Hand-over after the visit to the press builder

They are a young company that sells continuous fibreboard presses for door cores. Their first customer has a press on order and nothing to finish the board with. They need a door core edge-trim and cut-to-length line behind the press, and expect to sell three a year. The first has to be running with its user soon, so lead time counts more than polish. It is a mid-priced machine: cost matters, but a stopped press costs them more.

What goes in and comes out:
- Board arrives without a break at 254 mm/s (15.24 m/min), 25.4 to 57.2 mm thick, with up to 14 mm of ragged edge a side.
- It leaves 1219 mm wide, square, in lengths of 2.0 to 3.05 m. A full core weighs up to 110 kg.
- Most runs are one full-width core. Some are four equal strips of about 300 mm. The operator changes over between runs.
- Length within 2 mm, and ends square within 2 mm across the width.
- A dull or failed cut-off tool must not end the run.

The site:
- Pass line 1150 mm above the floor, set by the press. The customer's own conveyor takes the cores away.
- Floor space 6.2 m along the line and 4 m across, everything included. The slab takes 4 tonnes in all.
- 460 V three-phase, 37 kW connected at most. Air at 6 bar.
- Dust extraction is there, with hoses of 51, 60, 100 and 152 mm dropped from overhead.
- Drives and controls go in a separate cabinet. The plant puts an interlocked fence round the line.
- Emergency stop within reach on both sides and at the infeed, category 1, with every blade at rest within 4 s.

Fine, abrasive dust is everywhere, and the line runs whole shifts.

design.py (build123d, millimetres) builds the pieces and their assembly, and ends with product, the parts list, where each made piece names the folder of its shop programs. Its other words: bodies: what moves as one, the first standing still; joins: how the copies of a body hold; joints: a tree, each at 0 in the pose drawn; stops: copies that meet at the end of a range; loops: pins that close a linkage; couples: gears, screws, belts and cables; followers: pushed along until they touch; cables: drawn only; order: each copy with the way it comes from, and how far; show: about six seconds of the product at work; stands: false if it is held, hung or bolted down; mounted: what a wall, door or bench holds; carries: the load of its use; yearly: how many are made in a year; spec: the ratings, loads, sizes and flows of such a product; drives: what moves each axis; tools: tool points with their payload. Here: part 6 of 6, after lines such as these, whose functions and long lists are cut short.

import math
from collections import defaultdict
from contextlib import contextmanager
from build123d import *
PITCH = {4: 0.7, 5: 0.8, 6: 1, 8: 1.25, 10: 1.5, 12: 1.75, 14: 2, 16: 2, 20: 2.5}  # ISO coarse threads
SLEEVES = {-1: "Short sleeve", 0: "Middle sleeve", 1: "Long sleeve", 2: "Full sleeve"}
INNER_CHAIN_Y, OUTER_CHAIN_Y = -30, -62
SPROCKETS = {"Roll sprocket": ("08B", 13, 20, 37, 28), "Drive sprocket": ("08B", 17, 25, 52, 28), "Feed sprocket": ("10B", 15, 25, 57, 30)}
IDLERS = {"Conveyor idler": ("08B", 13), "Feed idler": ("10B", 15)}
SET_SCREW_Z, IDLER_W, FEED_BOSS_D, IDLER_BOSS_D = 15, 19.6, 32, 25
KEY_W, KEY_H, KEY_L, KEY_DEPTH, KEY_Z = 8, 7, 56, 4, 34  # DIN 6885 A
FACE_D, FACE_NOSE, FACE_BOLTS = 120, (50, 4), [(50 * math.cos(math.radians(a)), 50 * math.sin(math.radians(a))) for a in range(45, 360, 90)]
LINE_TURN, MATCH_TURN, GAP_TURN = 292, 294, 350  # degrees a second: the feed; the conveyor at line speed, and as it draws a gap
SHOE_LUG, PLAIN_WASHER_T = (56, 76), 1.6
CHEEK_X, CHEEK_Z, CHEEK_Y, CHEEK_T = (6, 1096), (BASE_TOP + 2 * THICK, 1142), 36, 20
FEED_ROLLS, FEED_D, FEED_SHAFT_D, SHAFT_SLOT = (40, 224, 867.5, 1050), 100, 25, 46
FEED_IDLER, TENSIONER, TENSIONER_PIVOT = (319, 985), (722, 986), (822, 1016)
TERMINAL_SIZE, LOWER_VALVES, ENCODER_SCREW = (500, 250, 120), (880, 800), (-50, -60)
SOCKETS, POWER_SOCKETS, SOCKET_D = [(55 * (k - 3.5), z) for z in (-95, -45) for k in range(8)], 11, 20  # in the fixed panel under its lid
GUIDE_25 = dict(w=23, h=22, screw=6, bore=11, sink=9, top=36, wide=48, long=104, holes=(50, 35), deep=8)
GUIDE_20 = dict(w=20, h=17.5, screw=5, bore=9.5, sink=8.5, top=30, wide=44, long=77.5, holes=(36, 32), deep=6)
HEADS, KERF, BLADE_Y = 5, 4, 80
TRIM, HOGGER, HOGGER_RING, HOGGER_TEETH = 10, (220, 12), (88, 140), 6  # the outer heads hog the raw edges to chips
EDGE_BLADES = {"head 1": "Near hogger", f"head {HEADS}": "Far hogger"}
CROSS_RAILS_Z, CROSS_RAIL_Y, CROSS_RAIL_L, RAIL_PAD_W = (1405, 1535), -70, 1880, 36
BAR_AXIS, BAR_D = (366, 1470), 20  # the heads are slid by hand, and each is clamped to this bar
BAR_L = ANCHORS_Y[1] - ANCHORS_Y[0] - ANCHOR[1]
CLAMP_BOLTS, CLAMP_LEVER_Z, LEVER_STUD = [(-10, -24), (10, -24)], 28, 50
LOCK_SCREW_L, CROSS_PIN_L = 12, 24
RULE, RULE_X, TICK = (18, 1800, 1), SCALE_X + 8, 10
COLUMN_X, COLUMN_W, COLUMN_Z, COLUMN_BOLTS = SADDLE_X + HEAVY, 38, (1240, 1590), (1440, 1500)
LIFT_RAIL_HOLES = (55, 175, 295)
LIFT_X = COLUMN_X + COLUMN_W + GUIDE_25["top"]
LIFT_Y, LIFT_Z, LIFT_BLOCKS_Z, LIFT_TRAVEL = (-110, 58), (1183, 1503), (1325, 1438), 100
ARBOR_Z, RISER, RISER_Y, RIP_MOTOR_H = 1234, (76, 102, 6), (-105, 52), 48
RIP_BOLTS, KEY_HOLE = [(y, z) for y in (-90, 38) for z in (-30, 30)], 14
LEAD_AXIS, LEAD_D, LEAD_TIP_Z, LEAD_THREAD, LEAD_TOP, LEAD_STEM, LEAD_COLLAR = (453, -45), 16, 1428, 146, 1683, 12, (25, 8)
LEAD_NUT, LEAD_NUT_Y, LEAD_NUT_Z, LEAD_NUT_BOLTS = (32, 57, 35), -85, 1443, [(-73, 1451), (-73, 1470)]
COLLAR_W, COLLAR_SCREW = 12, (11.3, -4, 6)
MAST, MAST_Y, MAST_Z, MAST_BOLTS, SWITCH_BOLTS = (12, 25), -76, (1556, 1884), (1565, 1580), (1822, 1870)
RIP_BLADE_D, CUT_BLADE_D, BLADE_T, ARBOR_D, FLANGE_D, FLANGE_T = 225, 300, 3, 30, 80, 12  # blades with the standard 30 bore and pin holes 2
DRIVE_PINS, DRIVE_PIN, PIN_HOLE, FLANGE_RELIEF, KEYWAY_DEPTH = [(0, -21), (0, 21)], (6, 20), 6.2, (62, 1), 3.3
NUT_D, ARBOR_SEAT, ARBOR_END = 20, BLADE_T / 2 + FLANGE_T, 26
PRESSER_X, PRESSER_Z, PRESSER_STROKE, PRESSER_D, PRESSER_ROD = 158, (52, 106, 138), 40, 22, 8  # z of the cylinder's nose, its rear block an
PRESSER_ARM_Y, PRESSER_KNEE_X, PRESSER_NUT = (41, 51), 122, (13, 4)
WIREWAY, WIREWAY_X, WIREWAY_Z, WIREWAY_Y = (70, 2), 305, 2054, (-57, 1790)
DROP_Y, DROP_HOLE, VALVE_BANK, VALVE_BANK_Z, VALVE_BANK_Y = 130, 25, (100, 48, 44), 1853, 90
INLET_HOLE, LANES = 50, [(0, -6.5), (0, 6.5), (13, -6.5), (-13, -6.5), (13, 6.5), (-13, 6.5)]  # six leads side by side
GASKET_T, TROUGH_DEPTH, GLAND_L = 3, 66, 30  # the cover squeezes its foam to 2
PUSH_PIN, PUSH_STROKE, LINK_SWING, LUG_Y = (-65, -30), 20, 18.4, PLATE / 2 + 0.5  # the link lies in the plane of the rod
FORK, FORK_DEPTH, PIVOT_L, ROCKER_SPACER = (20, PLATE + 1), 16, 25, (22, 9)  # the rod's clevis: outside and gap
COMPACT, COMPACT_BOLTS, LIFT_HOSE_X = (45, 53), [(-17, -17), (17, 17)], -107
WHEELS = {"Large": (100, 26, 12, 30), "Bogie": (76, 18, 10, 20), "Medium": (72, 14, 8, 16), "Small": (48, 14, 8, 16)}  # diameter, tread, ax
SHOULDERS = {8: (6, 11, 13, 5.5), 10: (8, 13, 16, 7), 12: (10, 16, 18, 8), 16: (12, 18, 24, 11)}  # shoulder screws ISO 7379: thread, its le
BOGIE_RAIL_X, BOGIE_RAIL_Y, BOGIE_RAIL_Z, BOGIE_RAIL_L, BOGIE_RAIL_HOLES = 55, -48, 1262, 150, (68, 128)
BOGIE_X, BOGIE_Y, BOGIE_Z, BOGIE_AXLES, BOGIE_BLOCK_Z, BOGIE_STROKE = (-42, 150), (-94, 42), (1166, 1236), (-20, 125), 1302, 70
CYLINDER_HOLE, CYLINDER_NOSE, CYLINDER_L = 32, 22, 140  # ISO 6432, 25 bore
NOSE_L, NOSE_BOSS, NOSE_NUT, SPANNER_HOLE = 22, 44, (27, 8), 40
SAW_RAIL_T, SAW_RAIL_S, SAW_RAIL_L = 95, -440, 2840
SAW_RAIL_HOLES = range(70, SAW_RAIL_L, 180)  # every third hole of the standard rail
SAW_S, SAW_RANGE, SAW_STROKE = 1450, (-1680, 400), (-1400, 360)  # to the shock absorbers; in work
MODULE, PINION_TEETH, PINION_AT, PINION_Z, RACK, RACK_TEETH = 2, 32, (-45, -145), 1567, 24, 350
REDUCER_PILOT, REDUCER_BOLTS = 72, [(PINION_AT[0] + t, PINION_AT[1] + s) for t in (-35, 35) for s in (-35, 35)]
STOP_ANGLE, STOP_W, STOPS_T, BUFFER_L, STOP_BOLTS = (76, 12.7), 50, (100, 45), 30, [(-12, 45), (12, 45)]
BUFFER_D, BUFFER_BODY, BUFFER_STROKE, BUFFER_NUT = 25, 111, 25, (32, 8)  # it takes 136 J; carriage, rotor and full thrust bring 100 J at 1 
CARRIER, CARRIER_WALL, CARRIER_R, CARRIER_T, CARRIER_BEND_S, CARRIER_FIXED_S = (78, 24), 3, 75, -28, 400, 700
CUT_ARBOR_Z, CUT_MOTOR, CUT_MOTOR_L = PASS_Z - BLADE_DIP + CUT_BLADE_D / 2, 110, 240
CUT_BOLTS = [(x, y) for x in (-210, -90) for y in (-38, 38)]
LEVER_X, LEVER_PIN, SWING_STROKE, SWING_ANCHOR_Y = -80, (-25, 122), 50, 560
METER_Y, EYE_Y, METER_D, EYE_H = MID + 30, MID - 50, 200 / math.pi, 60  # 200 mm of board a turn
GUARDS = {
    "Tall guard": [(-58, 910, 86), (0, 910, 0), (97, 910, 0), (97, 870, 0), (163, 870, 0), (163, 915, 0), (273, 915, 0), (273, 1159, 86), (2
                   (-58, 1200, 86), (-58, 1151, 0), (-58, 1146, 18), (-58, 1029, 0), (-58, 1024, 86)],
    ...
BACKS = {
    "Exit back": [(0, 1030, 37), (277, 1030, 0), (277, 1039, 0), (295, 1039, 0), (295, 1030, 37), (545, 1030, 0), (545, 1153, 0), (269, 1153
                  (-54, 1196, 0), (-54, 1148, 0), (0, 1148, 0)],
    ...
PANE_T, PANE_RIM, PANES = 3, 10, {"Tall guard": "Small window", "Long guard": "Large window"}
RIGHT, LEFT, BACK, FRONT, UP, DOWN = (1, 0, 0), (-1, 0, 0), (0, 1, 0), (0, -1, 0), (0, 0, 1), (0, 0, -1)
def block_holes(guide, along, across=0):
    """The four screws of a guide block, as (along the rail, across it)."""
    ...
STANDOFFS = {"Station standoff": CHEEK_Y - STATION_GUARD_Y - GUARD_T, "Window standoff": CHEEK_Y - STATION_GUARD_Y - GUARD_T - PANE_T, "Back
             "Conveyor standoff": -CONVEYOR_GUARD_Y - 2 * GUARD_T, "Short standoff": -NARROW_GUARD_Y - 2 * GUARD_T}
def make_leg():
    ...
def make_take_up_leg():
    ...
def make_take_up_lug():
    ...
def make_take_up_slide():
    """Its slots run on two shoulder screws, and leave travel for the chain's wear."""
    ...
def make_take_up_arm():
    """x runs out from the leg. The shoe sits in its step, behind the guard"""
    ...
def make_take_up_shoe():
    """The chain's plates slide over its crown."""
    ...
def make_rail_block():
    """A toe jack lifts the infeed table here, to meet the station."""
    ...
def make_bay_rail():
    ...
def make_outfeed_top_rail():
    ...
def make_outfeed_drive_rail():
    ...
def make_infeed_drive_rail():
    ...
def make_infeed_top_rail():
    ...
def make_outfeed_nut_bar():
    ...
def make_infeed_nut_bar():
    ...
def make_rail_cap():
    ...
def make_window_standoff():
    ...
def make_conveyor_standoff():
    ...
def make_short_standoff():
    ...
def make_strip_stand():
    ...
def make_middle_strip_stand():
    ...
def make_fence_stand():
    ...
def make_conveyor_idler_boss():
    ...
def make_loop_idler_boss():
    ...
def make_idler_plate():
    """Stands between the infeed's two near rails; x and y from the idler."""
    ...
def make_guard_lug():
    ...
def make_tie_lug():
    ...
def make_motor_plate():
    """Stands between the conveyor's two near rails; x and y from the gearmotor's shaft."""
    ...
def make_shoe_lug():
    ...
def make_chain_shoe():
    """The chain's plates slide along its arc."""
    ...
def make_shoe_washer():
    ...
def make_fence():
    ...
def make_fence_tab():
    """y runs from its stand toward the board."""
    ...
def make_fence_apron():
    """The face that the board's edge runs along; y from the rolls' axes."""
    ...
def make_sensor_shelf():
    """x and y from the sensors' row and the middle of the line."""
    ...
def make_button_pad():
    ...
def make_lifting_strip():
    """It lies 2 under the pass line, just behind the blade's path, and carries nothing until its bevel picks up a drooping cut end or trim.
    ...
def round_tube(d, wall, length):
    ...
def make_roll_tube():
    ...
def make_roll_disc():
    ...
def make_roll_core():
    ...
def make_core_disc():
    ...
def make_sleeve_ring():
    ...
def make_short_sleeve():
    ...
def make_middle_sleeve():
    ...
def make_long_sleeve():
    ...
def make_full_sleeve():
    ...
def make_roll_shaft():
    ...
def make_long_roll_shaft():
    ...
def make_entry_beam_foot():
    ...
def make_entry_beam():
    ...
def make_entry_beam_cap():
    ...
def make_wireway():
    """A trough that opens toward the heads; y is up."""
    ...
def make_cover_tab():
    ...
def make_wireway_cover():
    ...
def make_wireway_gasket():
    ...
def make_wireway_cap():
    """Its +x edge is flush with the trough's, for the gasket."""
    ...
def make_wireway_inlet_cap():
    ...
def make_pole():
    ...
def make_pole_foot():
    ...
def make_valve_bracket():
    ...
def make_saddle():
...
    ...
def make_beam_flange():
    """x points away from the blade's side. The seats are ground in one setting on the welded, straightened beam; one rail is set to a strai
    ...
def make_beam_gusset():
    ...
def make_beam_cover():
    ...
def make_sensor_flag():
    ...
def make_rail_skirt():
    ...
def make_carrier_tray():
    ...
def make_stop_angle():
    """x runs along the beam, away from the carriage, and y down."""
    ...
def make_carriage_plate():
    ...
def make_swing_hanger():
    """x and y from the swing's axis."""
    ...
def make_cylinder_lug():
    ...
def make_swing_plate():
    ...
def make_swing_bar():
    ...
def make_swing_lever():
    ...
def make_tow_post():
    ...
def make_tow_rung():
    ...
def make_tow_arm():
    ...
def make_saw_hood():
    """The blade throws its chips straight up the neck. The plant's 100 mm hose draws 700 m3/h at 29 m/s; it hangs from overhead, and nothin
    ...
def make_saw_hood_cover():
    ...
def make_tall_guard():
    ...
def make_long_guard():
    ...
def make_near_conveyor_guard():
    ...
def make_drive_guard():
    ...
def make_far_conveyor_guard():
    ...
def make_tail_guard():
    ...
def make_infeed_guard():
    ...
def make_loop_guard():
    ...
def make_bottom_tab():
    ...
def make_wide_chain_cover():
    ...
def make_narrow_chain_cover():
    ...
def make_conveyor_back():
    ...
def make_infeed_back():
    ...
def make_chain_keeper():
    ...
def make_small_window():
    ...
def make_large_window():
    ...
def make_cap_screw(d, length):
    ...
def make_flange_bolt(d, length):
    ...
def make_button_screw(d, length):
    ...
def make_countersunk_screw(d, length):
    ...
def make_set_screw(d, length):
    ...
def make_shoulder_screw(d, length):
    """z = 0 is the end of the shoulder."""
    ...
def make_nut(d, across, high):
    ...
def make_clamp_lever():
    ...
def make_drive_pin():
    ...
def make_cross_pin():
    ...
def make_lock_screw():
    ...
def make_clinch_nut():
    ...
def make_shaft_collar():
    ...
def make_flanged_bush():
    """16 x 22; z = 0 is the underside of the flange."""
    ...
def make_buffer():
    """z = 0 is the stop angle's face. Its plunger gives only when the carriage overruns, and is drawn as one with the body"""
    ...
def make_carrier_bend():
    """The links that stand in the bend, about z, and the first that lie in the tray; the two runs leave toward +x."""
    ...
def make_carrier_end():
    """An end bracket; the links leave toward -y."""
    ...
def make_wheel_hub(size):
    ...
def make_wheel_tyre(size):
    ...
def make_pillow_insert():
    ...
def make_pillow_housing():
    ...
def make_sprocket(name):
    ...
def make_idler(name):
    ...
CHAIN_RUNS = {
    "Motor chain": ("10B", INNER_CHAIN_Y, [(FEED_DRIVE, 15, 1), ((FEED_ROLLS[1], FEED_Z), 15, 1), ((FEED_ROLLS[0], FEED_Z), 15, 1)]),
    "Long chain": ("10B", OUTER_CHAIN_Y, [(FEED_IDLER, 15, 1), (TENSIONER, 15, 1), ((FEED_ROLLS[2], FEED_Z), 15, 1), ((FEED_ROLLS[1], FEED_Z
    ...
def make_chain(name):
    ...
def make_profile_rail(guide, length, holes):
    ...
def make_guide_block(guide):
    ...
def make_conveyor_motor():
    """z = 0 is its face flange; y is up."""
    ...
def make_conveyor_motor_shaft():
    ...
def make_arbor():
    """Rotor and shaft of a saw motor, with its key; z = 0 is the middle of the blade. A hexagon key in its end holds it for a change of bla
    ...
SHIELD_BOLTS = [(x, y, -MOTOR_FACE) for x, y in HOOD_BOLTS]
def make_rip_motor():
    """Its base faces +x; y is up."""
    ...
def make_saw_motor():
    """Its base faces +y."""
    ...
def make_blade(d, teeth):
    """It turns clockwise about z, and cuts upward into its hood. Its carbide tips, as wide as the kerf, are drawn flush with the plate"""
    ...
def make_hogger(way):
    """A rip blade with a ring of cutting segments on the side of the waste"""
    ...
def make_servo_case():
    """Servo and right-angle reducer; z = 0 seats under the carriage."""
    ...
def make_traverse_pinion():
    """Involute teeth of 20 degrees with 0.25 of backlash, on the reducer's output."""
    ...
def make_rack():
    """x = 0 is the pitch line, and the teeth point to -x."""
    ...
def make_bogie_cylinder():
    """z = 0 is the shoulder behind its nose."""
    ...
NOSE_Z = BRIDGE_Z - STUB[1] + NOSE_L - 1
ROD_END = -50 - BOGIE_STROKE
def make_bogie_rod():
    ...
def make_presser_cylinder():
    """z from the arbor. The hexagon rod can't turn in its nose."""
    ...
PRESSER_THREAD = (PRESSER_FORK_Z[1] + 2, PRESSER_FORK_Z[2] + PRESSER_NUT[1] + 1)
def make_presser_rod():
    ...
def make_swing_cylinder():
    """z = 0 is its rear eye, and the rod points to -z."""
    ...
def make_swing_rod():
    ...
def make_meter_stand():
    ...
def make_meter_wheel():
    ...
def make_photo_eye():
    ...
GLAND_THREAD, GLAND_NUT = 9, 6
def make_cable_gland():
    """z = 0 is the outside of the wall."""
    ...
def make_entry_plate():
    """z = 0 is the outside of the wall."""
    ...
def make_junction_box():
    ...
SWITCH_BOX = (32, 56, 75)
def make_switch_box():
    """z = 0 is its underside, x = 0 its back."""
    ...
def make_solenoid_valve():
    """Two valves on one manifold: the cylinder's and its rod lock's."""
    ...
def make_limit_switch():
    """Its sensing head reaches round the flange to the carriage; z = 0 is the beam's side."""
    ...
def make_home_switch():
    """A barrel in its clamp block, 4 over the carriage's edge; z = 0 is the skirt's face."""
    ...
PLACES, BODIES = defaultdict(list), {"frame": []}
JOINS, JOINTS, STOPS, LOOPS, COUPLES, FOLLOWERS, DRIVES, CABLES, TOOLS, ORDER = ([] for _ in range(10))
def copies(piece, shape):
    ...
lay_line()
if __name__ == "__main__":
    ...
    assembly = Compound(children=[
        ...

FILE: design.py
        *copies("Large wheel hub", make_wheel_hub("Large")),  # Large wheel hub
        *copies("Large wheel tyre", make_wheel_tyre("Large")),  # Large wheel tyre
        *copies("Shoulder screw 12x30", make_shoulder_screw(12, 30)),  # Shoulder screw 12x30
        *copies("Saddle", make_saddle()),  # Saddle
        *copies("Pointer", make_pointer()),  # Pointer
        *copies("Button screw M4x10", make_button_screw(4, 10)),  # Button screw M4x10
        *copies("Slide strip", make_slide_strip()),  # Slide strip
        *copies("Cap screw M8x30", make_cap_screw(8, 30)),  # Cap screw M8x30
        *copies("Clamp lever", make_clamp_lever()),  # Clamp lever
        *copies("Head column", make_head_column()),  # Head column
        *copies("Cap screw M10x30", make_cap_screw(10, 30)),  # Cap screw M10x30
        *copies("Lift rail", make_profile_rail(GUIDE_25, COLUMN_Z[1] - COLUMN_Z[0], LIFT_RAIL_HOLES)),  # Lift rail
        *copies("Switch mast", make_switch_mast()),  # Switch mast
        *copies("Switch box", make_switch_box()),  # Switch box
        *copies("Cap screw M4x20", make_cap_screw(4, 20)),  # Cap screw M4x20
        *copies("Cap screw M6x22", make_cap_screw(6, 22)),  # Cap screw M6x22
        *copies("Rip motor", make_rip_motor()),  # Rip motor
        *copies("Rip arbor", make_arbor()),  # Rip arbor
        *copies("Blade flange", make_blade_flange()),  # Blade flange
        *copies("Drive pin", make_drive_pin()),  # Drive pin
        *copies("Outer flange", make_outer_flange()),  # Outer flange
        *copies("Rip blade", make_blade(RIP_BLADE_D, 24)),  # Rip blade
        *copies("Arbor nut", make_nut(NUT_D, 30, 10)),  # Arbor nut
        *copies("Lift plate", make_lift_plate()),  # Lift plate
        *copies("Motor riser", make_motor_riser()),  # Motor riser
        *copies("Cap screw M8x16", make_cap_screw(8, 16)),  # Cap screw M8x16
        *copies("Lead nut", make_lead_nut()),  # Lead nut
        *copies("Cap screw M6x18", make_cap_screw(6, 18)),  # Cap screw M6x18
        *copies("Presser cylinder", make_presser_cylinder()),  # Presser cylinder
        *copies("Cap screw M4x12", make_cap_screw(4, 12)),  # Cap screw M4x12
        *copies("Small wheel hub", make_wheel_hub("Small")),  # Small wheel hub
        *copies("Small wheel tyre", make_wheel_tyre("Small")),  # Small wheel tyre
        *copies("Shoulder screw 8x16", make_shoulder_screw(8, 16)),  # Shoulder screw 8x16
        *copies("Medium wheel hub", make_wheel_hub("Medium")),  # Medium wheel hub
        *copies("Medium wheel tyre", make_wheel_tyre("Medium")),  # Medium wheel tyre
        *copies("Top bracket", make_top_bracket()),  # Top bracket
        *copies("Flanged bush", make_flanged_bush()),  # Flanged bush
        *copies("Shaft collar", make_shaft_collar()),  # Shaft collar
        *copies("Lead screw", make_lead_screw()),  # Lead screw
        *copies("Handwheel", make_handwheel()),  # Handwheel
        *copies("Cross pin", make_cross_pin()),  # Cross pin
        *copies("Lock screw", make_lock_screw()),  # Lock screw
        *copies("Cap screw M10x20", make_cap_screw(10, 20)),  # Cap screw M10x20
        *copies("Wireway", make_wireway()),  # Wireway
        *copies("Clinch nut", make_clinch_nut()),  # Clinch nut
        *copies("Cover tab", make_cover_tab()),  # Cover tab
        *copies("Wireway cap", make_wireway_cap()),  # Wireway cap
        *copies("Pole", make_pole()),  # Pole
        *copies("Pole foot", make_pole_foot()),  # Pole foot
        *copies("Wireway inlet cap", make_wireway_inlet_cap()),  # Wireway inlet cap
        *copies("Valve bracket", make_valve_bracket()),  # Valve bracket
        *copies("Entry plate", make_entry_plate()),  # Entry plate
        *copies("Gland nut", make_nut(DROP_HOLE, 30, GLAND_NUT)),  # Gland nut
        *copies("Cable gland", make_cable_gland()),  # Cable gland
        *copies("Button screw M5x8", make_button_screw(5, 8)),  # Button screw M5x8
        *copies("Wireway cover", make_wireway_cover()),  # Wireway cover
        *copies("Wireway gasket", make_wireway_gasket()),  # Wireway gasket
        *copies("Cap screw M8x20", make_cap_screw(8, 20)),  # Cap screw M8x20
        *copies("Entry beam", make_entry_beam()),  # Entry beam
        *copies("Entry beam cap", make_entry_beam_cap()),  # Entry beam cap
        *copies("Entry beam foot", make_entry_beam_foot()),  # Entry beam foot
        *copies("Leg", make_leg()),  # Leg
        *copies("Take-up leg", make_take_up_leg()),  # Take-up leg
        *copies("Bay rail", make_bay_rail()),  # Bay rail
        *copies("Infeed drive rail", make_infeed_drive_rail()),  # Infeed drive rail
        *copies("Infeed top rail", make_infeed_top_rail()),  # Infeed top rail
        *copies("Infeed nut bar", make_infeed_nut_bar()),  # Infeed nut bar
        *copies("Rail cap", make_rail_cap()),  # Rail cap
        *copies("Tie lug", make_tie_lug()),  # Tie lug
        *copies("Sensor shelf", make_sensor_shelf()),  # Sensor shelf
        *copies("Button pad", make_button_pad()),  # Button pad
        *copies("Meter stand", make_meter_stand()),  # Meter stand
        *copies("Meter wheel", make_meter_wheel()),  # Meter wheel
        *copies("Photo-eye", make_photo_eye()),  # Photo-eye
        *copies("Fence stand", make_fence_stand()),  # Fence stand
        *copies("Infeed back", make_infeed_back()),  # Infeed back
        *copies("Short standoff", make_short_standoff()),  # Short standoff
        *copies("Long roll shaft", make_long_roll_shaft()),  # Long roll shaft
        *copies("Roll disc", make_roll_disc()),  # Roll disc
        *copies("Roll tube", make_roll_tube()),  # Roll tube
        *copies("Pillow housing", make_pillow_housing()),  # Pillow housing
        *copies("Pillow insert", make_pillow_insert()),  # Pillow insert
        *copies("Roll sprocket", make_sprocket("Roll sprocket")),  # Roll sprocket
        *copies("Set screw M6x8", make_set_screw(6, 8)),  # Set screw M6x8
        *copies("Flange bolt M10x30", make_flange_bolt(10, 30)),  # Flange bolt M10x30
        *copies("Roll shaft", make_roll_shaft()),  # Roll shaft
        *copies("Link chain", make_chain("Link chain")),  # Link chain
        *copies("Infeed chain", make_chain("Infeed chain")),  # Infeed chain
        *copies("Fence", make_fence()),  # Fence
        *copies("Fence apron", make_fence_apron()),  # Fence apron
        *copies("Outfeed drive rail", make_outfeed_drive_rail()),  # Outfeed drive rail
        *copies("Outfeed top rail", make_outfeed_top_rail()),  # Outfeed top rail
        *copies("Outfeed nut bar", make_outfeed_nut_bar()),  # Outfeed nut bar
        *copies("Strip stand", make_strip_stand()),  # Strip stand
        *copies("Middle strip stand", make_middle_strip_stand()),  # Middle strip stand
        *copies("Post pad", make_post_pad()),  # Post pad
        *copies("Jack lug", make_jack_lug()),  # Jack lug
        *copies("Motor plate", make_motor_plate()),  # Motor plate
        *copies("Guard lug", make_guard_lug()),  # Guard lug
        *copies("Conveyor idler boss", make_conveyor_idler_boss()),  # Conveyor idler boss
        *copies("Conveyor back", make_conveyor_back()),  # Conveyor back
        *copies("Conveyor standoff", make_conveyor_standoff()),  # Conveyor standoff
        *copies("Shoe lug", make_shoe_lug()),  # Shoe lug
        *copies("Chain shoe", make_chain_shoe()),  # Chain shoe
        *copies("Shoe washer", make_shoe_washer()),  # Shoe washer
        *copies("Button screw M6x40", make_button_screw(6, 40)),  # Button screw M6x40
        *copies("Conveyor motor", make_conveyor_motor()),  # Conveyor motor
        *copies("Conveyor motor shaft", make_conveyor_motor_shaft()),  # Conveyor motor shaft
        *copies("Conveyor idler", make_idler("Conveyor idler")),  # Conveyor idler
        *copies("Core disc", make_core_disc()),  # Core disc
        *copies("Roll core", make_roll_core()),  # Roll core
        *copies("Sleeve ring", make_sleeve_ring()),  # Sleeve ring
        *copies("Short sleeve", make_short_sleeve()),  # Short sleeve
        *copies("Middle sleeve", make_middle_sleeve()),  # Middle sleeve
        *copies("Long sleeve", make_long_sleeve()),  # Long sleeve
        *copies("Full sleeve", make_full_sleeve()),  # Full sleeve
        *copies("Conveyor chain", make_chain("Conveyor chain")),  # Conveyor chain
        *copies("Tall guard", make_tall_guard()),  # Tall guard
        *copies("Long guard", make_long_guard()),  # Long guard
        *copies("Bottom tab", make_bottom_tab()),  # Bottom tab
        *copies("Near conveyor guard", make_near_conveyor_guard()),  # Near conveyor guard
        *copies("Drive guard", make_drive_guard()),  # Drive guard
        *copies("Wide chain cover", make_wide_chain_cover()),  # Wide chain cover
        *copies("Far conveyor guard", make_far_conveyor_guard()),  # Far conveyor guard
        *copies("Tail guard", make_tail_guard()),  # Tail guard
        *copies("Narrow chain cover", make_narrow_chain_cover()),  # Narrow chain cover
        *copies("Infeed guard", make_infeed_guard()),  # Infeed guard
        *copies("Chain keeper", make_chain_keeper()),  # Chain keeper
        *copies("Lifting strip", make_lifting_strip()),  # Lifting strip
        *copies("Countersunk screw M5x16", make_countersunk_screw(5, 16)),  # Countersunk screw M5x16
        *copies("Post back", make_post_back()),  # Post back
        *copies("Post shelf", make_post_shelf()),  # Post shelf
        *copies("Post gusset", make_post_gusset()),  # Post gusset
        *copies("Post", make_post()),  # Post
        *copies("Post cap", make_post_cap()),  # Post cap
        *copies("Cap screw M10x22", make_cap_screw(10, 22)),  # Cap screw M10x22
        *copies("Bridge tube", make_bridge_tube()),  # Bridge tube
        *copies("Bridge foot", make_bridge_foot()),  # Bridge foot
        *copies("Bridge cap", make_bridge_cap()),  # Bridge cap
        *copies("Cylinder stub", make_cylinder_stub()),  # Cylinder stub
        *copies("Nose boss", make_nose_boss()),  # Nose boss
        *copies("Rail plate", make_rail_plate()),  # Rail plate
        *copies("Bogie cylinder", make_bogie_cylinder()),  # Bogie cylinder
        *copies("Bogie rod", make_bogie_rod()),  # Bogie rod
        *copies("Nose nut", make_nut(CYLINDER_NOSE, *NOSE_NUT)),  # Nose nut
        *copies("Bogie rail", make_profile_rail(GUIDE_20, BOGIE_RAIL_L, BOGIE_RAIL_HOLES)),  # Bogie rail
        *copies("Cap screw M5x16", make_cap_screw(5, 16)),  # Cap screw M5x16
        *copies("Bogie block", make_guide_block(GUIDE_20)),  # Bogie block
        *copies("Bogie channel", make_bogie_channel()),  # Bogie channel
        *copies("Bogie upright", make_bogie_upright()),  # Bogie upright
        *copies("Bogie gusset", make_bogie_gusset()),  # Bogie gusset
        *copies("Bogie wheel hub", make_wheel_hub("Bogie")),  # Bogie wheel hub
        *copies("Bogie wheel tyre", make_wheel_tyre("Bogie")),  # Bogie wheel tyre
        *copies("Shoulder screw 10x20", make_shoulder_screw(10, 20)),  # Shoulder screw 10x20
        *copies("Cap screw M5x18", make_cap_screw(5, 18)),  # Cap screw M5x18
        *copies("Rod nut", make_nut(10, 16, 5)),  # Rod nut
        *copies("Dust duct", make_dust_duct()),  # Dust duct
        *copies("Duct cap", make_duct_cap()),  # Duct cap
        *copies("Duct collar", make_duct_collar()),  # Duct collar
        *copies("Duct spigot", make_duct_spigot()),  # Duct spigot
        *copies("Duct tab", make_duct_tab()),  # Duct tab
        *copies("Floor plate", make_floor_plate()),  # Floor plate
        *copies("Portal column", make_portal_column()),  # Portal column
        *copies("Portal brace", make_portal_brace()),  # Portal brace
        *copies("Brace plate", make_brace_plate()),  # Brace plate
        *copies("Portal cap", make_portal_cap()),  # Portal cap
        *copies("Beam flange", make_beam_flange()),  # Beam flange
        *copies("Saw beam", make_saw_beam()),  # Saw beam
        *copies("Saw beam cap", make_saw_beam_cap()),  # Saw beam cap
        *copies("Beam gusset", make_beam_gusset()),  # Beam gusset
        *copies("Carrier tray", make_carrier_tray()),  # Carrier tray
        *copies("Saw rail", make_profile_rail(GUIDE_25, SAW_RAIL_L, SAW_RAIL_HOLES)),  # Saw rail
        *copies("Rack", make_rack()),  # Rack
        *copies("Cap screw M6x30", make_cap_screw(6, 30)),  # Cap screw M6x30
        *copies("Carriage plate", make_carriage_plate()),  # Carriage plate
        *copies("Tow post", make_tow_post()),  # Tow post
        *copies("Tow rung", make_tow_rung()),  # Tow rung
        *copies("Cylinder lug", make_cylinder_lug()),  # Cylinder lug
        *copies("Swing hanger", make_swing_hanger()),  # Swing hanger
        *copies("Servo case", make_servo_case()),  # Servo case
        *copies("Traverse pinion", make_traverse_pinion()),  # Traverse pinion
        *copies("Solenoid valve", make_solenoid_valve()),  # Solenoid valve
        *copies("Cap screw M4x30", make_cap_screw(4, 30)),  # Cap screw M4x30
        *copies("Tow arm", make_tow_arm()),  # Tow arm
        *copies("Swing plate", make_swing_plate()),  # Swing plate
        *copies("Swing bar", make_swing_bar()),  # Swing bar
        *copies("Swing lever", make_swing_lever()),  # Swing lever
        *copies("Saw motor", make_saw_motor()),  # Saw motor
        *copies("Saw arbor", make_arbor()),  # Saw arbor
        *copies("Saw blade", make_blade(CUT_BLADE_D, 48)),  # Saw blade
        *copies("Swing cylinder", make_swing_cylinder()),  # Swing cylinder
        *copies("Swing rod", make_swing_rod()),  # Swing rod
        *copies("Stop angle", make_stop_angle()),  # Stop angle
        *copies("Buffer", make_buffer()),  # Buffer
        *copies("Beam cover", make_beam_cover()),  # Beam cover
        *copies("Sensor flag", make_sensor_flag()),  # Sensor flag
        *copies("Rail skirt", make_rail_skirt()),  # Rail skirt

        *copies("Limit switch", make_limit_switch()),  # Limit switch
        *copies("Home switch", make_home_switch()),  # Home switch
        *copies("Junction box", make_junction_box()),  # Junction box
        *copies("Buffer nut", make_nut(BUFFER_D, *BUFFER_NUT)),  # Buffer nut
        *copies("Carrier end", make_carrier_end()),  # Carrier end
        *copies("Carrier bend", make_carrier_bend()),  # Carrier bend
        *copies("Rip hood", make_rip_hood()),  # Rip hood
        *copies("Rip hood cover", make_rip_hood_cover()),  # Rip hood cover
        *copies("Saw hood", make_saw_hood()),  # Saw hood
        *copies("Saw hood cover", make_saw_hood_cover()),  # Saw hood cover
        *copies("Presser rod", make_presser_rod()),  # Presser rod
        *copies("Presser fork", make_presser_fork()),  # Presser fork
        *copies("Presser arm", make_presser_arm()),  # Presser arm
        *copies("Presser nut", make_nut(PRESSER_ROD, *PRESSER_NUT)),  # Presser nut
        *copies("Near hogger", make_hogger(-1)),  # Near hogger
        *copies("Far hogger", make_hogger(1)),  # Far hogger
        *copies("Small window", make_small_window()),  # Small window
        *copies("Large window", make_large_window()),  # Large window
        *copies("Window standoff", make_window_standoff()),  # Window standoff
        *copies("Rail block", make_rail_block()),  # Rail block
        *copies("Idler plate", make_idler_plate()),  # Idler plate
        *copies("Loop idler boss", make_loop_idler_boss()),  # Loop idler boss
        *copies("Loop guard", make_loop_guard()),  # Loop guard
        *copies("Fence tab", make_fence_tab()),  # Fence tab
        *copies("Take-up lug", make_take_up_lug()),  # Take-up lug
        *copies("Take-up slide", make_take_up_slide()),  # Take-up slide
        *copies("Take-up arm", make_take_up_arm()),  # Take-up arm
        *copies("Take-up shoe", make_take_up_shoe()),  # Take-up shoe
        *copies("Nut M5", make_nut(5, 8, 4.7)),  # Nut M5
        *copies("Nut M6", make_nut(6, 10, 5.2)),  # Nut M6
        *copies("Button screw M6x16", make_button_screw(6, 16)),  # Button screw M6x16
        *copies("Shoulder screw 8x25", make_shoulder_screw(8, 25)),  # Shoulder screw 8x25
        *copies("Cap screw M5x25", make_cap_screw(5, 25)),  # Cap screw M5x25
        *copies("Cap screw M5x35", make_cap_screw(5, 35)),  # Cap screw M5x35
        *copies("Cap screw M5x40", make_cap_screw(5, 40)),  # Cap screw M5x40
        *copies("Cap screw M5x60", make_cap_screw(5, 60)),  # Cap screw M5x60
        *copies("Cap screw M6x35", make_cap_screw(6, 35)),  # Cap screw M6x35
        *copies("Take-up washer", round_tube(16, 3.8, PLAIN_WASHER_T)),  # Take-up washer
        *copies("Shoulder screw 8x12", make_shoulder_screw(8, 12)),  # Shoulder screw 8x12
    ])

TAN, YELLOW, GREY, BLUE = "#c9bf98 paint", "#e8c614 paint", "#6f7f88 paint", "#35558c paint"
DARK, BLACK, BRIGHT = "#3d434d paint", "blackened steel", "bright steel"
STEEL = "mild steel S235"
MADE = {
    (STEEL, TAN): [
        "Foot pad", "Leg", "Bay rail", "Cross tie", "Outfeed top rail", "Outfeed drive rail", "Infeed top rail", "Infeed drive rail", "Rail cap",
        "Strip stand", "Middle strip stand", "Fence stand", "Feed idler boss", "Conveyor idler boss", "Guard lug", "Motor plate", "Feed shelf", "Shelf plate",
        "Shelf gusset", "Fence", "Fence apron", "Base leg", "Base rail", "Frame tie", "Base pad", "Frame pad", "Drive side plate", "Far side plate", "Upright", "Upright foot",
        "Head upright cap", "Head beam foot", "Entry upright cap", "Entry beam foot", "Head beam", "Head beam cap", "Entry beam", "Entry beam cap", "Rail pad", "Saddle",
        "Head column", "Top bracket", "Lift plate", "Motor riser", "Hold-down arm", "Arm hanger", "Pivot lug", "Trailing link", "Rocker", "Post pad",
        "Post back", "Jack lug", "Post shelf", "Post gusset", "Post", "Post cap", "Bridge foot", "Bridge tube", "Bridge cap", "Cylinder stub", "Rail plate",
        "Bogie channel", "Bogie upright", "Bogie gusset", "Floor plate", "Portal column", "Portal brace", "Brace plate", "Portal cap", "Saw beam", "Saw beam cap", "Beam flange",
        "Beam gusset", "Beam cover", "Stop angle", "Tow post", "Tow rung", "Tow arm", "Exit bed", "Entry bed",
        "Outfeed nut bar", "Infeed nut bar", "Nose boss", *BACKS, "Tie lug", "Shoe lug", "Sensor shelf", "Button pad", "Scale pad", "Pointer", "Carrier tray",
        "Take-up leg", "Rail block", "Idler plate", "Loop idler boss", "Fence tab"],
    (STEEL, YELLOW): [
        *GUARDS, "Dust duct", "Duct cap",
        "Duct collar", "Duct spigot", "Duct tab", "Swing plate", "Swing bar", "Swing lever",
        "Chain keeper", "Hopper side", "Hopper floor", "Hopper outlet", "Side tab", "Bottom tab"],
    (STEEL, GREY): ["Wireway", "Wireway cap", "Wireway inlet cap", "Wireway cover", "Cover tab", "Pole", "Pole foot", "Valve bracket", "Switch mast"],
    (STEEL, DARK): ["Carriage plate", "Swing hanger", "Cylinder lug"],
    (STEEL, BLUE): ["Sensor flag"],
    (STEEL, "black paint"): [
        "Roll tube", "Feed roll tube", "Roll disc", "Feed roll disc", "Wide chain cover", "Narrow chain cover", "Roll core", "Core disc", "Sleeve ring", *SLEEVES.values()],
    (STEEL, BLACK): ["Screw anchor", "Rail skirt", "Clamp block", "Take-up lug", "Take-up slide", "Take-up arm"],
    (STEEL, "zinc steel"): ["Slide strip", "Presser fork", "Presser arm"],
    ("structural steel S355", "black paint"): ["Roll shaft", "Long roll shaft", "Drive journal", "Idle journal"],
    ("free-cutting steel 11SMnPb30", "zinc steel"): [*STANDOFFS],
    ("steel C45", BRIGHT): ["Lead screw", "Blade flange", "Outer flange"],
    ("phosphor bronze", "bronze"): ["Lead nut"],
    ("aluminium 6061-T6", YELLOW): ["Handwheel"],
    ("aluminium 6061-T6", "aluminium"): ["Lifting strip", "Scale bar"],
    ("acetal (POM)", "black plastic"): ["Pivot bush", "Chain shoe", "Take-up shoe"],
    ("aluminium A356", YELLOW): ["Rip hood", "Rip hood cover", "Saw hood", "Saw hood cover"],
    ("PET", "clear"): [*PANES.values()],
}
STANDARDS = {"Cap screw": "ISO4762", "Hex bolt": "ISO4017", "Button screw": "ISO7380", "Countersunk screw": "ISO10642", "Set screw": "ISO4026"}


def threads(d, points, way, depth, male=False, pitch=None):
    return [{"male": male, "d": d, "pitch": pitch or PITCH[d], "from": list(p), "to": list(Vector(*p) + Vector(*way) * depth)} for p in points]


def bought(name, finish, grams=None, tapped=None, material="steel"):
    return {"bought": name, "material": material, "finish": finish, **({"grams": grams} if grams else {}), **({"threads": tapped} if tapped else {})}


def shoulder_screw(size):
    thread, long, _, _ = SHOULDERS[int(size.split("x")[0])]
    return bought(f"shoulder screw ISO 7379 {size.replace('x', ' x ')}, M{thread} x {long} with locking patch, 12.9", "zinc steel", tapped=threads(thread, [(0, 0, 0)], DOWN, long, True))


def guide_block(size, guide, grams):
    return bought(f"ball carriage for profile rail {size}, {guide['top']} high, with wipers", "ground steel", grams,
                  threads(guide["screw"], [(x, guide["top"], z) for z, x in block_holes(guide, 0)], FRONT, guide["deep"]))


PILLOW = "pillow block with concentric clamp collar, shaft 20, mounting as UCP204"
FLANGE_UNIT = "oval flanged bearing unit with concentric clamp collar, shaft 25, mounting as UCFL205"
GEARMOTOR = "inline helical geared motor 460 V 1.1 kW, 1750 rpm, 36:1, keyed shaft 25 x 50"
CONVEYOR_MOTOR = "inline helical geared motor 460 V 0.37 kW, 1750 rpm, 30:1, face flange 120, keyed shaft 25 x 50"
RIP_MOTOR = "permanent-magnet saw arbor motor 460 V 4.2 kW, 6000 rpm, keyed arbor 30 with left-hand thread and hexagon socket"
SAW_MOTOR = "permanent-magnet saw arbor motor 460 V 5.5 kW, 4500 rpm, keyed arbor 30 with left-hand thread and hexagon socket"
SERVO = "servo motor 460 V 1.5 kW with brake and encoder, right-angle planetary reducer 10:1 and pinion m2 z32"
ROUND_CYLINDER = f"round air cylinder ISO 6432, 25 x {BOGIE_STROKE}, short end cap with axial port, 295 N at 6 bar"
SHORT_CYLINDER = f"compact air cylinder 32 x {PUSH_STROKE} with rod clevis, 480 N at 6 bar"
SLIM_CYLINDER = f"round air cylinder 19 (3/4 in) x {PRESSER_STROKE} with non-rotating hexagon rod and rear block mount, 170 N at 6 bar"
EYE_CYLINDER = f"air cylinder 63 x {SWING_STROKE} with rear eye, adjustable rod eye, cushions, rod lock and two position switches, 1870 N at 6 bar"
ENCODER = "hollow-shaft encoder 24 V, 2048 lines, with clamp ring and tether, bore 25"
METER = "measuring wheel 200 mm round, with encoder 24 V, 2000 lines, on a sprung slide of 15 N"
ENERGY_CHAIN = f"cable carrier (energy chain) {CARRIER[0]} x {CARRIER[1]}, radius {CARRIER_R}, 1540 long, with two pivoting end brackets"
ARBOR_THREAD = threads(NUT_D, [(0, 0, ARBOR_END)], DOWN, ARBOR_END - ARBOR_SEAT + 2, True, 1.5)

PIECES = {
    **{name: {"folder": name.lower().replace(" ", "_").replace("-", "_"), "material": material, "finish": finish} for (material, finish), names in MADE.items() for name in names},
    **{name: {"bought": f"{STANDARDS[name.rpartition(' ')[0]]} {name.rpartition(' ')[2]}"} for name in PLACES if name.rpartition(" ")[0] in STANDARDS},
    **{name: shoulder_screw(name.split()[-1]) for name in PLACES if name.startswith("Shoulder screw")},
    **{f"{size} wheel {part}": bought(f"wheel {d} x {tread} with polyurethane tyre and sealed ball bearings, bore {bore}", finish, material=material)
       for size, (d, tread, bore, _) in WHEELS.items() for part, finish, material in (("hub", "aluminium", "aluminium"), ("tyre", "#4a4f58 plastic", "polyurethane"))},
    **{name: bought(f"sprocket {size}-1, {teeth} teeth, bore {bore}", BLACK, tapped=threads(6, [(0, hub / 2, SET_SCREW_Z)], FRONT, (hub - bore) / 2))
       for name, (size, teeth, bore, hub, _) in SPROCKETS.items()},
    **{name: bought(f"idler sprocket {size}-1, {teeth} teeth, with ball bearing, bore 16", "zinc steel") for name, (size, teeth) in IDLERS.items()},
    **{name: bought(f"roller chain {size}-1, cut to length as the {name.lower()}", BLACK) for name, (size, _, _) in CHAIN_RUNS.items()},
    **{name: bought(f"profile rail {size}, {long} long", "ground steel") for name, size, long in
       (("Cross rail", 25, CROSS_RAIL_L), ("Lift rail", 25, COLUMN_Z[1] - COLUMN_Z[0]), ("Saw rail", 25, SAW_RAIL_L), ("Bogie rail", 20, BOGIE_RAIL_L))},
    "Guide block": guide_block(25, GUIDE_25, 690),
    "Bogie block": guide_block(20, GUIDE_20, 300),
    **{f"Flange bolt M{d}x30": bought(f"hex flange bolt M{d} x 30, class 8.8, zinc plated, DIN 6921", "zinc steel", tapped=threads(d, [(0, 0, 0)], DOWN, 30, True)) for d in (10, 14)},
    "Arbor nut": bought("thin hexagon nut M20 x 1.5, left-hand", BLACK, tapped=threads(NUT_D, [(0, 0, 0)], UP, 10, pitch=1.5)),
    "Drive pin": {"bought": f"ISO2338 {DRIVE_PIN[0]}x{DRIVE_PIN[1]}"},
    "E-clip": {"bought": "DIN6799 6"},
    "Lock nut": {"bought": "ISO4032 M12"},
    "Rod nut": {"bought": "ISO4035 M10x1.25"},
    "Clinch nut": {"bought": "CLINCH M5"},
    "Cross pin": bought(f"slotted spring pin ISO 8752 4 x {CROSS_PIN_L}", BLACK, material="spring steel"),
    "Fork pin": bought("headed clevis pin 8 x 25, grooved for an E-clip", "zinc steel"),
    "Rocker spacer": bought(f"bronze spacer 12 x {ROCKER_SPACER[0]} x {ROCKER_SPACER[1]}", "bronze", material="sintered bronze"),
    "Clamp bar": bought(f"ground shaft {BAR_D} h9 x {BAR_L}, both ends tapped M10", "ground steel", tapped=threads(10, [(0, 0, 0)], UP, 20) + threads(10, [(0, 0, BAR_L)], DOWN, 20)),
    "Clamp lever": bought(f"adjustable clamping lever M8 x {LEVER_STUD}, lever 63 mm, zinc", "black paint", 85, threads(8, [(0, 0, 0)], DOWN, LEVER_STUD, True)),
    "Rule": bought(f"self-adhesive steel rule {RULE[0]} x {RULE[1]}, in millimetres", BRIGHT, material="stainless steel"),
    "Nose nut": bought("cylinder nose nut M22 x 1.5", "zinc steel", tapped=threads(CYLINDER_NOSE, [(0, 0, 0)], UP, NOSE_NUT[1], pitch=1.5)),
    "Carrier bend": bought(ENERGY_CHAIN, "black plastic", material="PA6"),
    "Carrier end": bought(ENERGY_CHAIN, "black plastic", material="PA6"),
    "Lock screw": bought(f"knurled thumb screw M6 x {LOCK_SCREW_L}, low, head 24 x 5", "brass", None, threads(6, [(0, 0, 0)], DOWN, LOCK_SCREW_L, True), "brass"),
    "Earth lug": bought("bare ring terminal 16 mm2, M6, for the earth wire", "tin", material="copper"),
    "Toothed washer": bought("toothed lock washer DIN 6797, M6", "zinc steel", material="spring steel"),
    "Shoe washer": {"bought": "ISO7089 M6"},
    "Take-up washer": {"bought": "ISO7089 M8"},
    "Roll cover": bought(f"roll cover {FEED_D} across, 70 Shore A, bonded on and ground true", "black rubber", material="polyurethane"),
    "Entry plate": bought(f"push-in rubber cable entry plate, hole {INLET_HOLE}, for six leads", "black rubber", material="rubber"),
    "Air unit": bought("air service unit G1/4 with lock-out valve, filter, regulator 6 bar, gauge and branch block", GREY, 900, material="aluminium"),
    "Key": bought(f"parallel key DIN 6885 A {KEY_W} x {KEY_H} x {KEY_L}", BRIGHT),
    "Shaft collar": bought("slit clamping collar, bore 16", BLACK, tapped=threads(4, [(COLLAR_SCREW[0], 0.6, COLLAR_SCREW[2])], BACK, 9)),
    "Flanged bush": bought("sintered bronze flanged bush 16 x 22", "bronze", material="sintered bronze"),
    "Buffer": bought(f"hydraulic shock absorber M25 x 1.5, stroke {BUFFER_STROKE}, 136 J", BLACK, 310,
                     threads(BUFFER_D, [(0, 0, BUFFER_L - BUFFER_STROKE)], DOWN, BUFFER_BODY, True, 1.5)),
    "Buffer nut": bought("lock nut M25 x 1.5 for a shock absorber", BLACK, tapped=threads(BUFFER_D, [(0, 0, 0)], UP, BUFFER_NUT[1], pitch=1.5)),
    "Rack": bought("steel rack, module 2, 24 x 24, drilled", BLACK),
    "Pillow housing": bought(PILLOW, DARK, 500, material="cast iron"),
    "Pillow insert": bought(PILLOW, BRIGHT, 160),
    "Flange housing": bought(FLANGE_UNIT, DARK, 440, material="cast iron"),
    "Flange insert": bought(FLANGE_UNIT, BRIGHT, 200),
    "Tensioner": bought("rubber-sprung chain tensioner arm", DARK, 700, threads(10, [(0, 0, 0)], UP, 20)
                        + threads(12, [(math.dist(TENSIONER, TENSIONER_PIVOT), 0, CHEEK_Y - OUTER_CHAIN_Y - 10)], DOWN, 20)),
    "Gearmotor case": bought(GEARMOTOR, DARK, 21000, material="cast iron"),
    "Gearmotor shaft": bought(GEARMOTOR, BRIGHT, 3000),
    "Conveyor motor": bought(CONVEYOR_MOTOR, DARK, 10000, threads(8, [(x, y, 0) for x, y in FACE_BOLTS], DOWN, 14), "cast iron"),
    "Conveyor motor shaft": bought(CONVEYOR_MOTOR, BRIGHT, 2000),
    "Rip motor": bought(RIP_MOTOR, TAN, 8000, threads(8, [(RIP_MOTOR_H, z, y - BLADE_Y) for y, z in RIP_BOLTS], LEFT, 16) + threads(6, SHIELD_BOLTS, DOWN, 12)),
    "Rip arbor": bought(RIP_MOTOR, BRIGHT, 3000, ARBOR_THREAD),
    "Saw motor": bought(SAW_MOTOR, DARK, 13000, threads(8, [(y, CUT_MOTOR / 2, x) for x, y in CUT_BOLTS], FRONT, 16) + threads(6, SHIELD_BOLTS, DOWN, 12)),
    "Saw arbor": bought(SAW_MOTOR, BRIGHT, 3000, ARBOR_THREAD),
    "Rip blade": bought(f"carbide-tipped saw blade {RIP_BLADE_D} x {ARBOR_D}, 24 teeth, kerf {KERF}", BRIGHT),
    "Saw blade": bought(f"carbide-tipped saw blade {CUT_BLADE_D} x {ARBOR_D}, 48 teeth, kerf {KERF}", BRIGHT),
    "Servo case": bought(SERVO, GREY, 11000, threads(6, [(t - PINION_AT[0], s - PINION_AT[1], 0) for t, s in REDUCER_BOLTS], DOWN, 12)),
    "Traverse pinion": bought(SERVO, BRIGHT, 1400),
    "Bogie cylinder": bought(ROUND_CYLINDER, "black anodised", 200, threads(CYLINDER_NOSE, [(0, 0, 0)], DOWN, NOSE_L, True, 1.5), "aluminium"),
    "Bogie rod": bought(ROUND_CYLINDER, "chrome", 115, threads(10, [(0, 0, ROD_END)], UP, BOGIE_FLOOR - NOSE_Z - ROD_END, True, 1.25)),
    "Compact cylinder": bought(SHORT_CYLINDER, "black anodised", 170, threads(6, [(x, y, 0) for x, y in COMPACT_BOLTS], DOWN, 11), "aluminium"),
    "Compact rod": bought(SHORT_CYLINDER, BLACK, 120),
    "Presser cylinder": bought(SLIM_CYLINDER, "black anodised", 80, material="aluminium"),
    "Presser rod": bought(SLIM_CYLINDER, "chrome", 40, threads(PRESSER_ROD, [(0, 0, PRESSER_THREAD[0])], UP, PRESSER_THREAD[1] - PRESSER_THREAD[0], True)),
    "Presser nut": bought("thin nut M8, ISO 4035", "zinc steel", tapped=threads(PRESSER_ROD, [(0, 0, 0)], UP, PRESSER_NUT[1])),
    **{name: bought(f"carbide-tipped segment hogger {HOGGER[0]} x {HOGGER[1]} on a saw blade {RIP_BLADE_D} x {ARBOR_D}, {hand} hand", BRIGHT)
       for name, hand in zip(EDGE_BLADES.values(), ("left", "right"))},
    **{f"Nut M{d}": {"bought": f"ISO4032 M{d}"} for d in (5, 6)},
    "Swing cylinder": bought(EYE_CYLINDER, "aluminium", 1100, material="aluminium"),
    "Swing rod": bought(EYE_CYLINDER, "chrome", 600),
    "Encoder case": bought(ENCODER, "black anodised", 250, material="aluminium"),
    "Encoder rotor": bought(ENCODER, BRIGHT, 120),
    "Meter stand": bought(METER, "black anodised", 380, material="aluminium"),
    "Meter wheel": bought(METER, "aluminium", 90, material="aluminium"),
    "Photo-eye": bought("photoelectric sensor 24 V with background suppression, 150 range", BLUE, 60, material="zinc"),
    "Home switch": bought("inductive proximity switch M12 24 V, in its clamp block", "aluminium", 70, material="aluminium"),
    "Terminal box": bought("steel terminal box 500 x 250 x 120, IP65, with connector panel, two terminal rails, screen clamps and glands", GREY, 7500,
                           threads(SOCKET_D, [(x, y, TERMINAL_SIZE[2]) for x, y in SOCKETS], DOWN, 11, pitch=1.5)),
    **{name: bought(kind, "nickel", 60, threads(SOCKET_D, [(0, 0, 0)], DOWN, 8, True, 1.5), "brass") for name, kind in
       (("Supply connector", "power inlet connector M23, 630 V 28 A, 3 poles, earth and 4 auxiliary contacts"), ("Signal connector", "signal connector M23, 19 poles"))},
    "Cable bush": bought("push-in rubber cable bush, hole 20, bore 11", "black rubber", material="rubber"),
    "Cable gland": bought("cable gland M25 x 1.5 with strain relief, for 9 to 17", "black plastic", 18, threads(DROP_HOLE, [(0, 0, 0)], DOWN, GLAND_THREAD, True, 1.5), "PA6"),
    "Gland nut": bought("lock nut M25 x 1.5 for a cable gland", "black plastic", 3, threads(DROP_HOLE, [(0, 0, 0)], UP, GLAND_NUT, pitch=1.5), "PA6"),
    "Wireway gasket": bought(f"self-adhesive closed-cell EPDM foam tape {WIREWAY[0]} x {GASKET_T}, cut to length", "black rubber", material="foam"),
    "Junction box": bought("junction box IP65, with terminals and glands", GREY, 350, material="aluminium"),
    "Valve bank": bought("valve terminal 24 V, 5/2 valves with pressure regulators and exhaust throttles", GREY, 550, material="aluminium"),
    "Stop button": bought("emergency stop station, two normally closed contacts", "#c0281e plastic", 220, material="PC"),
    "Switch box": bought("motor isolator switch 460 V 16 A, enclosed", GREY, 200,
                         threads(4, [(0, 0, z - MAST_Z[1] + SWITCH_BOX[2]) for z in SWITCH_BOLTS], LEFT, 9), "aluminium"),
    "Solenoid valve": bought("manifold with a 5/2 and a 3/2 solenoid valve 24 V 2 W and two switch inputs", "aluminium", 220, material="aluminium"),
    "Limit switch": bought("inductive limit switch 24 V", BLUE, 160, material="zinc"),
}
PIECES["Lead screw"]["threads"] = threads(LEAD_D, [(0, 0, 0)], UP, LEAD_THREAD, True)
PIECES["Lead nut"]["threads"] = threads(LEAD_D, [(LEAD_AXIS[0] - LIFT_X + LEAD_NUT[0] / 2, LEAD_AXIS[1] - LEAD_NUT_Y - LEAD_NUT[1] / 2, 0)], UP, LEAD_NUT[2])


def every(piece):
    return [f"{piece}-{k + 1}" for k in range(len(PLACES[piece]))]


def running(seconds, drawn=0):
    feeds = {"feed": LINE_TURN * seconds, "conveyor": MATCH_TURN * (seconds - drawn) + GAP_TURN * drawn, "measuring wheel": LINE_TURN * seconds * FEED_D / METER_D}
    return feeds | {name: 900 * seconds for name in BODIES if name.endswith("spindle")}


def hold_downs(share):
    """All hold-downs at that share of their lift."""
    lifts = {j["name"]: share * j["range"][1] for j in JOINTS if j["type"] == "slide" and any(word in j["name"] for word in ("hold-down", "bogie", "presser"))}
    return lifts | {name: -share * LINK_SWING for name in BODIES if name.endswith("rocker")}


def head_setting(shift):
    """For one wide core: the heads slid along the beam, and the inner three wound up clear of the board."""
    heads = {f"head {k + 1}": shift for k in range(HEADS)}
    return heads | {f"head {k} depth": LIFT_TRAVEL for k in range(2, HEADS)}


product = {
    "name": "Door core edge-trim and cut-to-length line",
    "yearly": 3,
    "pieces": PIECES,
    "bodies": BODIES,
    "joins": JOINS,  # fixing screws go in with thread locker; the clamp screws of bearing collars and encoder are part of their units
    "joints": JOINTS,
    "stops": STOPS,
    "loops": LOOPS,
    "couples": COUPLES,
    "followers": FOLLOWERS,
    "drives": DRIVES,
    "tools": TOOLS,  # the spindles carry only their blades; the board's weight is under "carries"
    # Supply. The cabinet, with disconnect, fuses, PLC, inverters, servo drives and safety controller, stands apart. Its 16 cables plug into the terminal box:
    #   one for each of the 11 motors, and five for signals (two servo encoders; the two length encoders; 24 V with valves and switches, two cables, one with the stop circuit).
    #   460 V three-phase with earth, fused at 80 A for 63 A of motors, through two safety contactors: all inverters and servo drives, on one DC link with a braking resistor.
    #   24 V DC, fused at 10 A and buffered for 10 s, from the cabinet's power supply: controls, valves, brakes, encoders, switches.
    #   Earth: a core to each motor, isolator and box, which earths the head or carriage that it is bolted to; 16 mm2 to a lug on station, conveyor, infeed table and each saw beam.
    # Feed gearmotor, 2.2 A, and conveyor gearmotor, 0.9 A: an inverter each, the feed's with its torque limited to 110 N m; screened 4 x 1.5 mm2 through the side plates.
    # Five rip motors, 7 A (14 A peak): an inverter each; a screened 4 x 1.5 mm2 each, unbroken through the wireway to the isolator, and on to the motor.
    # Two saw motors, 9 A (18 A peak): an inverter each; a screened 4 x 2.5 mm2, unbroken from the terminal box through the carrier. The PLC lets only one cut at a time.
    # Two servos, 3.5 A (10.5 A peak), with brake (24 V, 0.6 A) and encoder: a servo drive each, with brake output; one hybrid cable, likewise unbroken.
    # Saw lift valves, rod lock valves and cylinder switches: PLC outputs and inputs; one multicore through the carrier. A rod lock is set by its spring and freed by air.
    # Home switches: the servo drives' home and slow-down inputs. Limit switches, between SAW_STROKE and the shock absorbers: their overtravel inputs. Both by the junction boxes.
    # Measuring wheel: cut length and the saws' speed. Roll encoder: the feed's speed, and slip against the wheel. Both: the PLC's counter inputs, by screened leads.
    # Valve banks (upper: exit hold-downs and pressers; lower: entry hold-downs and bridges): PLC outputs; a multicore each.
    # Six stop buttons: two channels to the safety controller, for a stop of category 1. The press is signalled, and the saws lift (0.6 s) while feed, conveyor and carriages
    #   ramp down together, the carriages still geared to the measuring wheel. All seven spindles are braked to rest within 3 s; the brakes set and the contactors drop at 4 s.
    #   If the mains fail, the spindles' 11 kJ feed the DC link for the same stop. The fence's gates stay locked until standstill monitors see every spindle at rest.
    # Air, from the plant to the air unit: 6 bar to both valve banks and to each carriage; bogies and pressers lift at 6 bar, and are regulated to press with 100 N each.
    "cables": CABLES,
    "order": ORDER,
    "show": [
        {"move": head_setting(40), "seconds": 0.5},
        {"move": {**running(1), **hold_downs(0.7), **head_setting(0), "saw 1": SAW_STROKE[1], "saw 2": SAW_STROKE[1],
                  "saw 1 lift": SWING_STROKE, "saw 2 lift": SWING_STROKE}, "seconds": 1},
        {"move": {**running(1.6), "saw 1 lift": 0}, "seconds": 0.6, "steady": True},
        {"move": {**running(4.52), "saw 1": SAW_STROKE[0]}, "seconds": 2.92, "steady": True},
        {"move": {**running(5.12, 0.6), "saw 1 lift": SWING_STROKE, "saw 2 lift": 0}, "seconds": 0.6, "steady": True},
        {"move": {**running(8.04, 0.6), "saw 1": SAW_STROKE[1], "saw 2": SAW_STROKE[0]}, "seconds": 2.92, "steady": True},
    ],
    "carries": [{"on": [name for piece in ("Roll tube", *SLEEVES.values()) for name in every(piece)], "newtons": 1080}],
    "stands": False,  # each stand and portal is anchored to the floor; the anchors are the site's
    "mounted": every("Foot pad") + every("Floor plate"),
    "spec": {"grams": 3300000, "volts": 460, "watts": 37000},
}
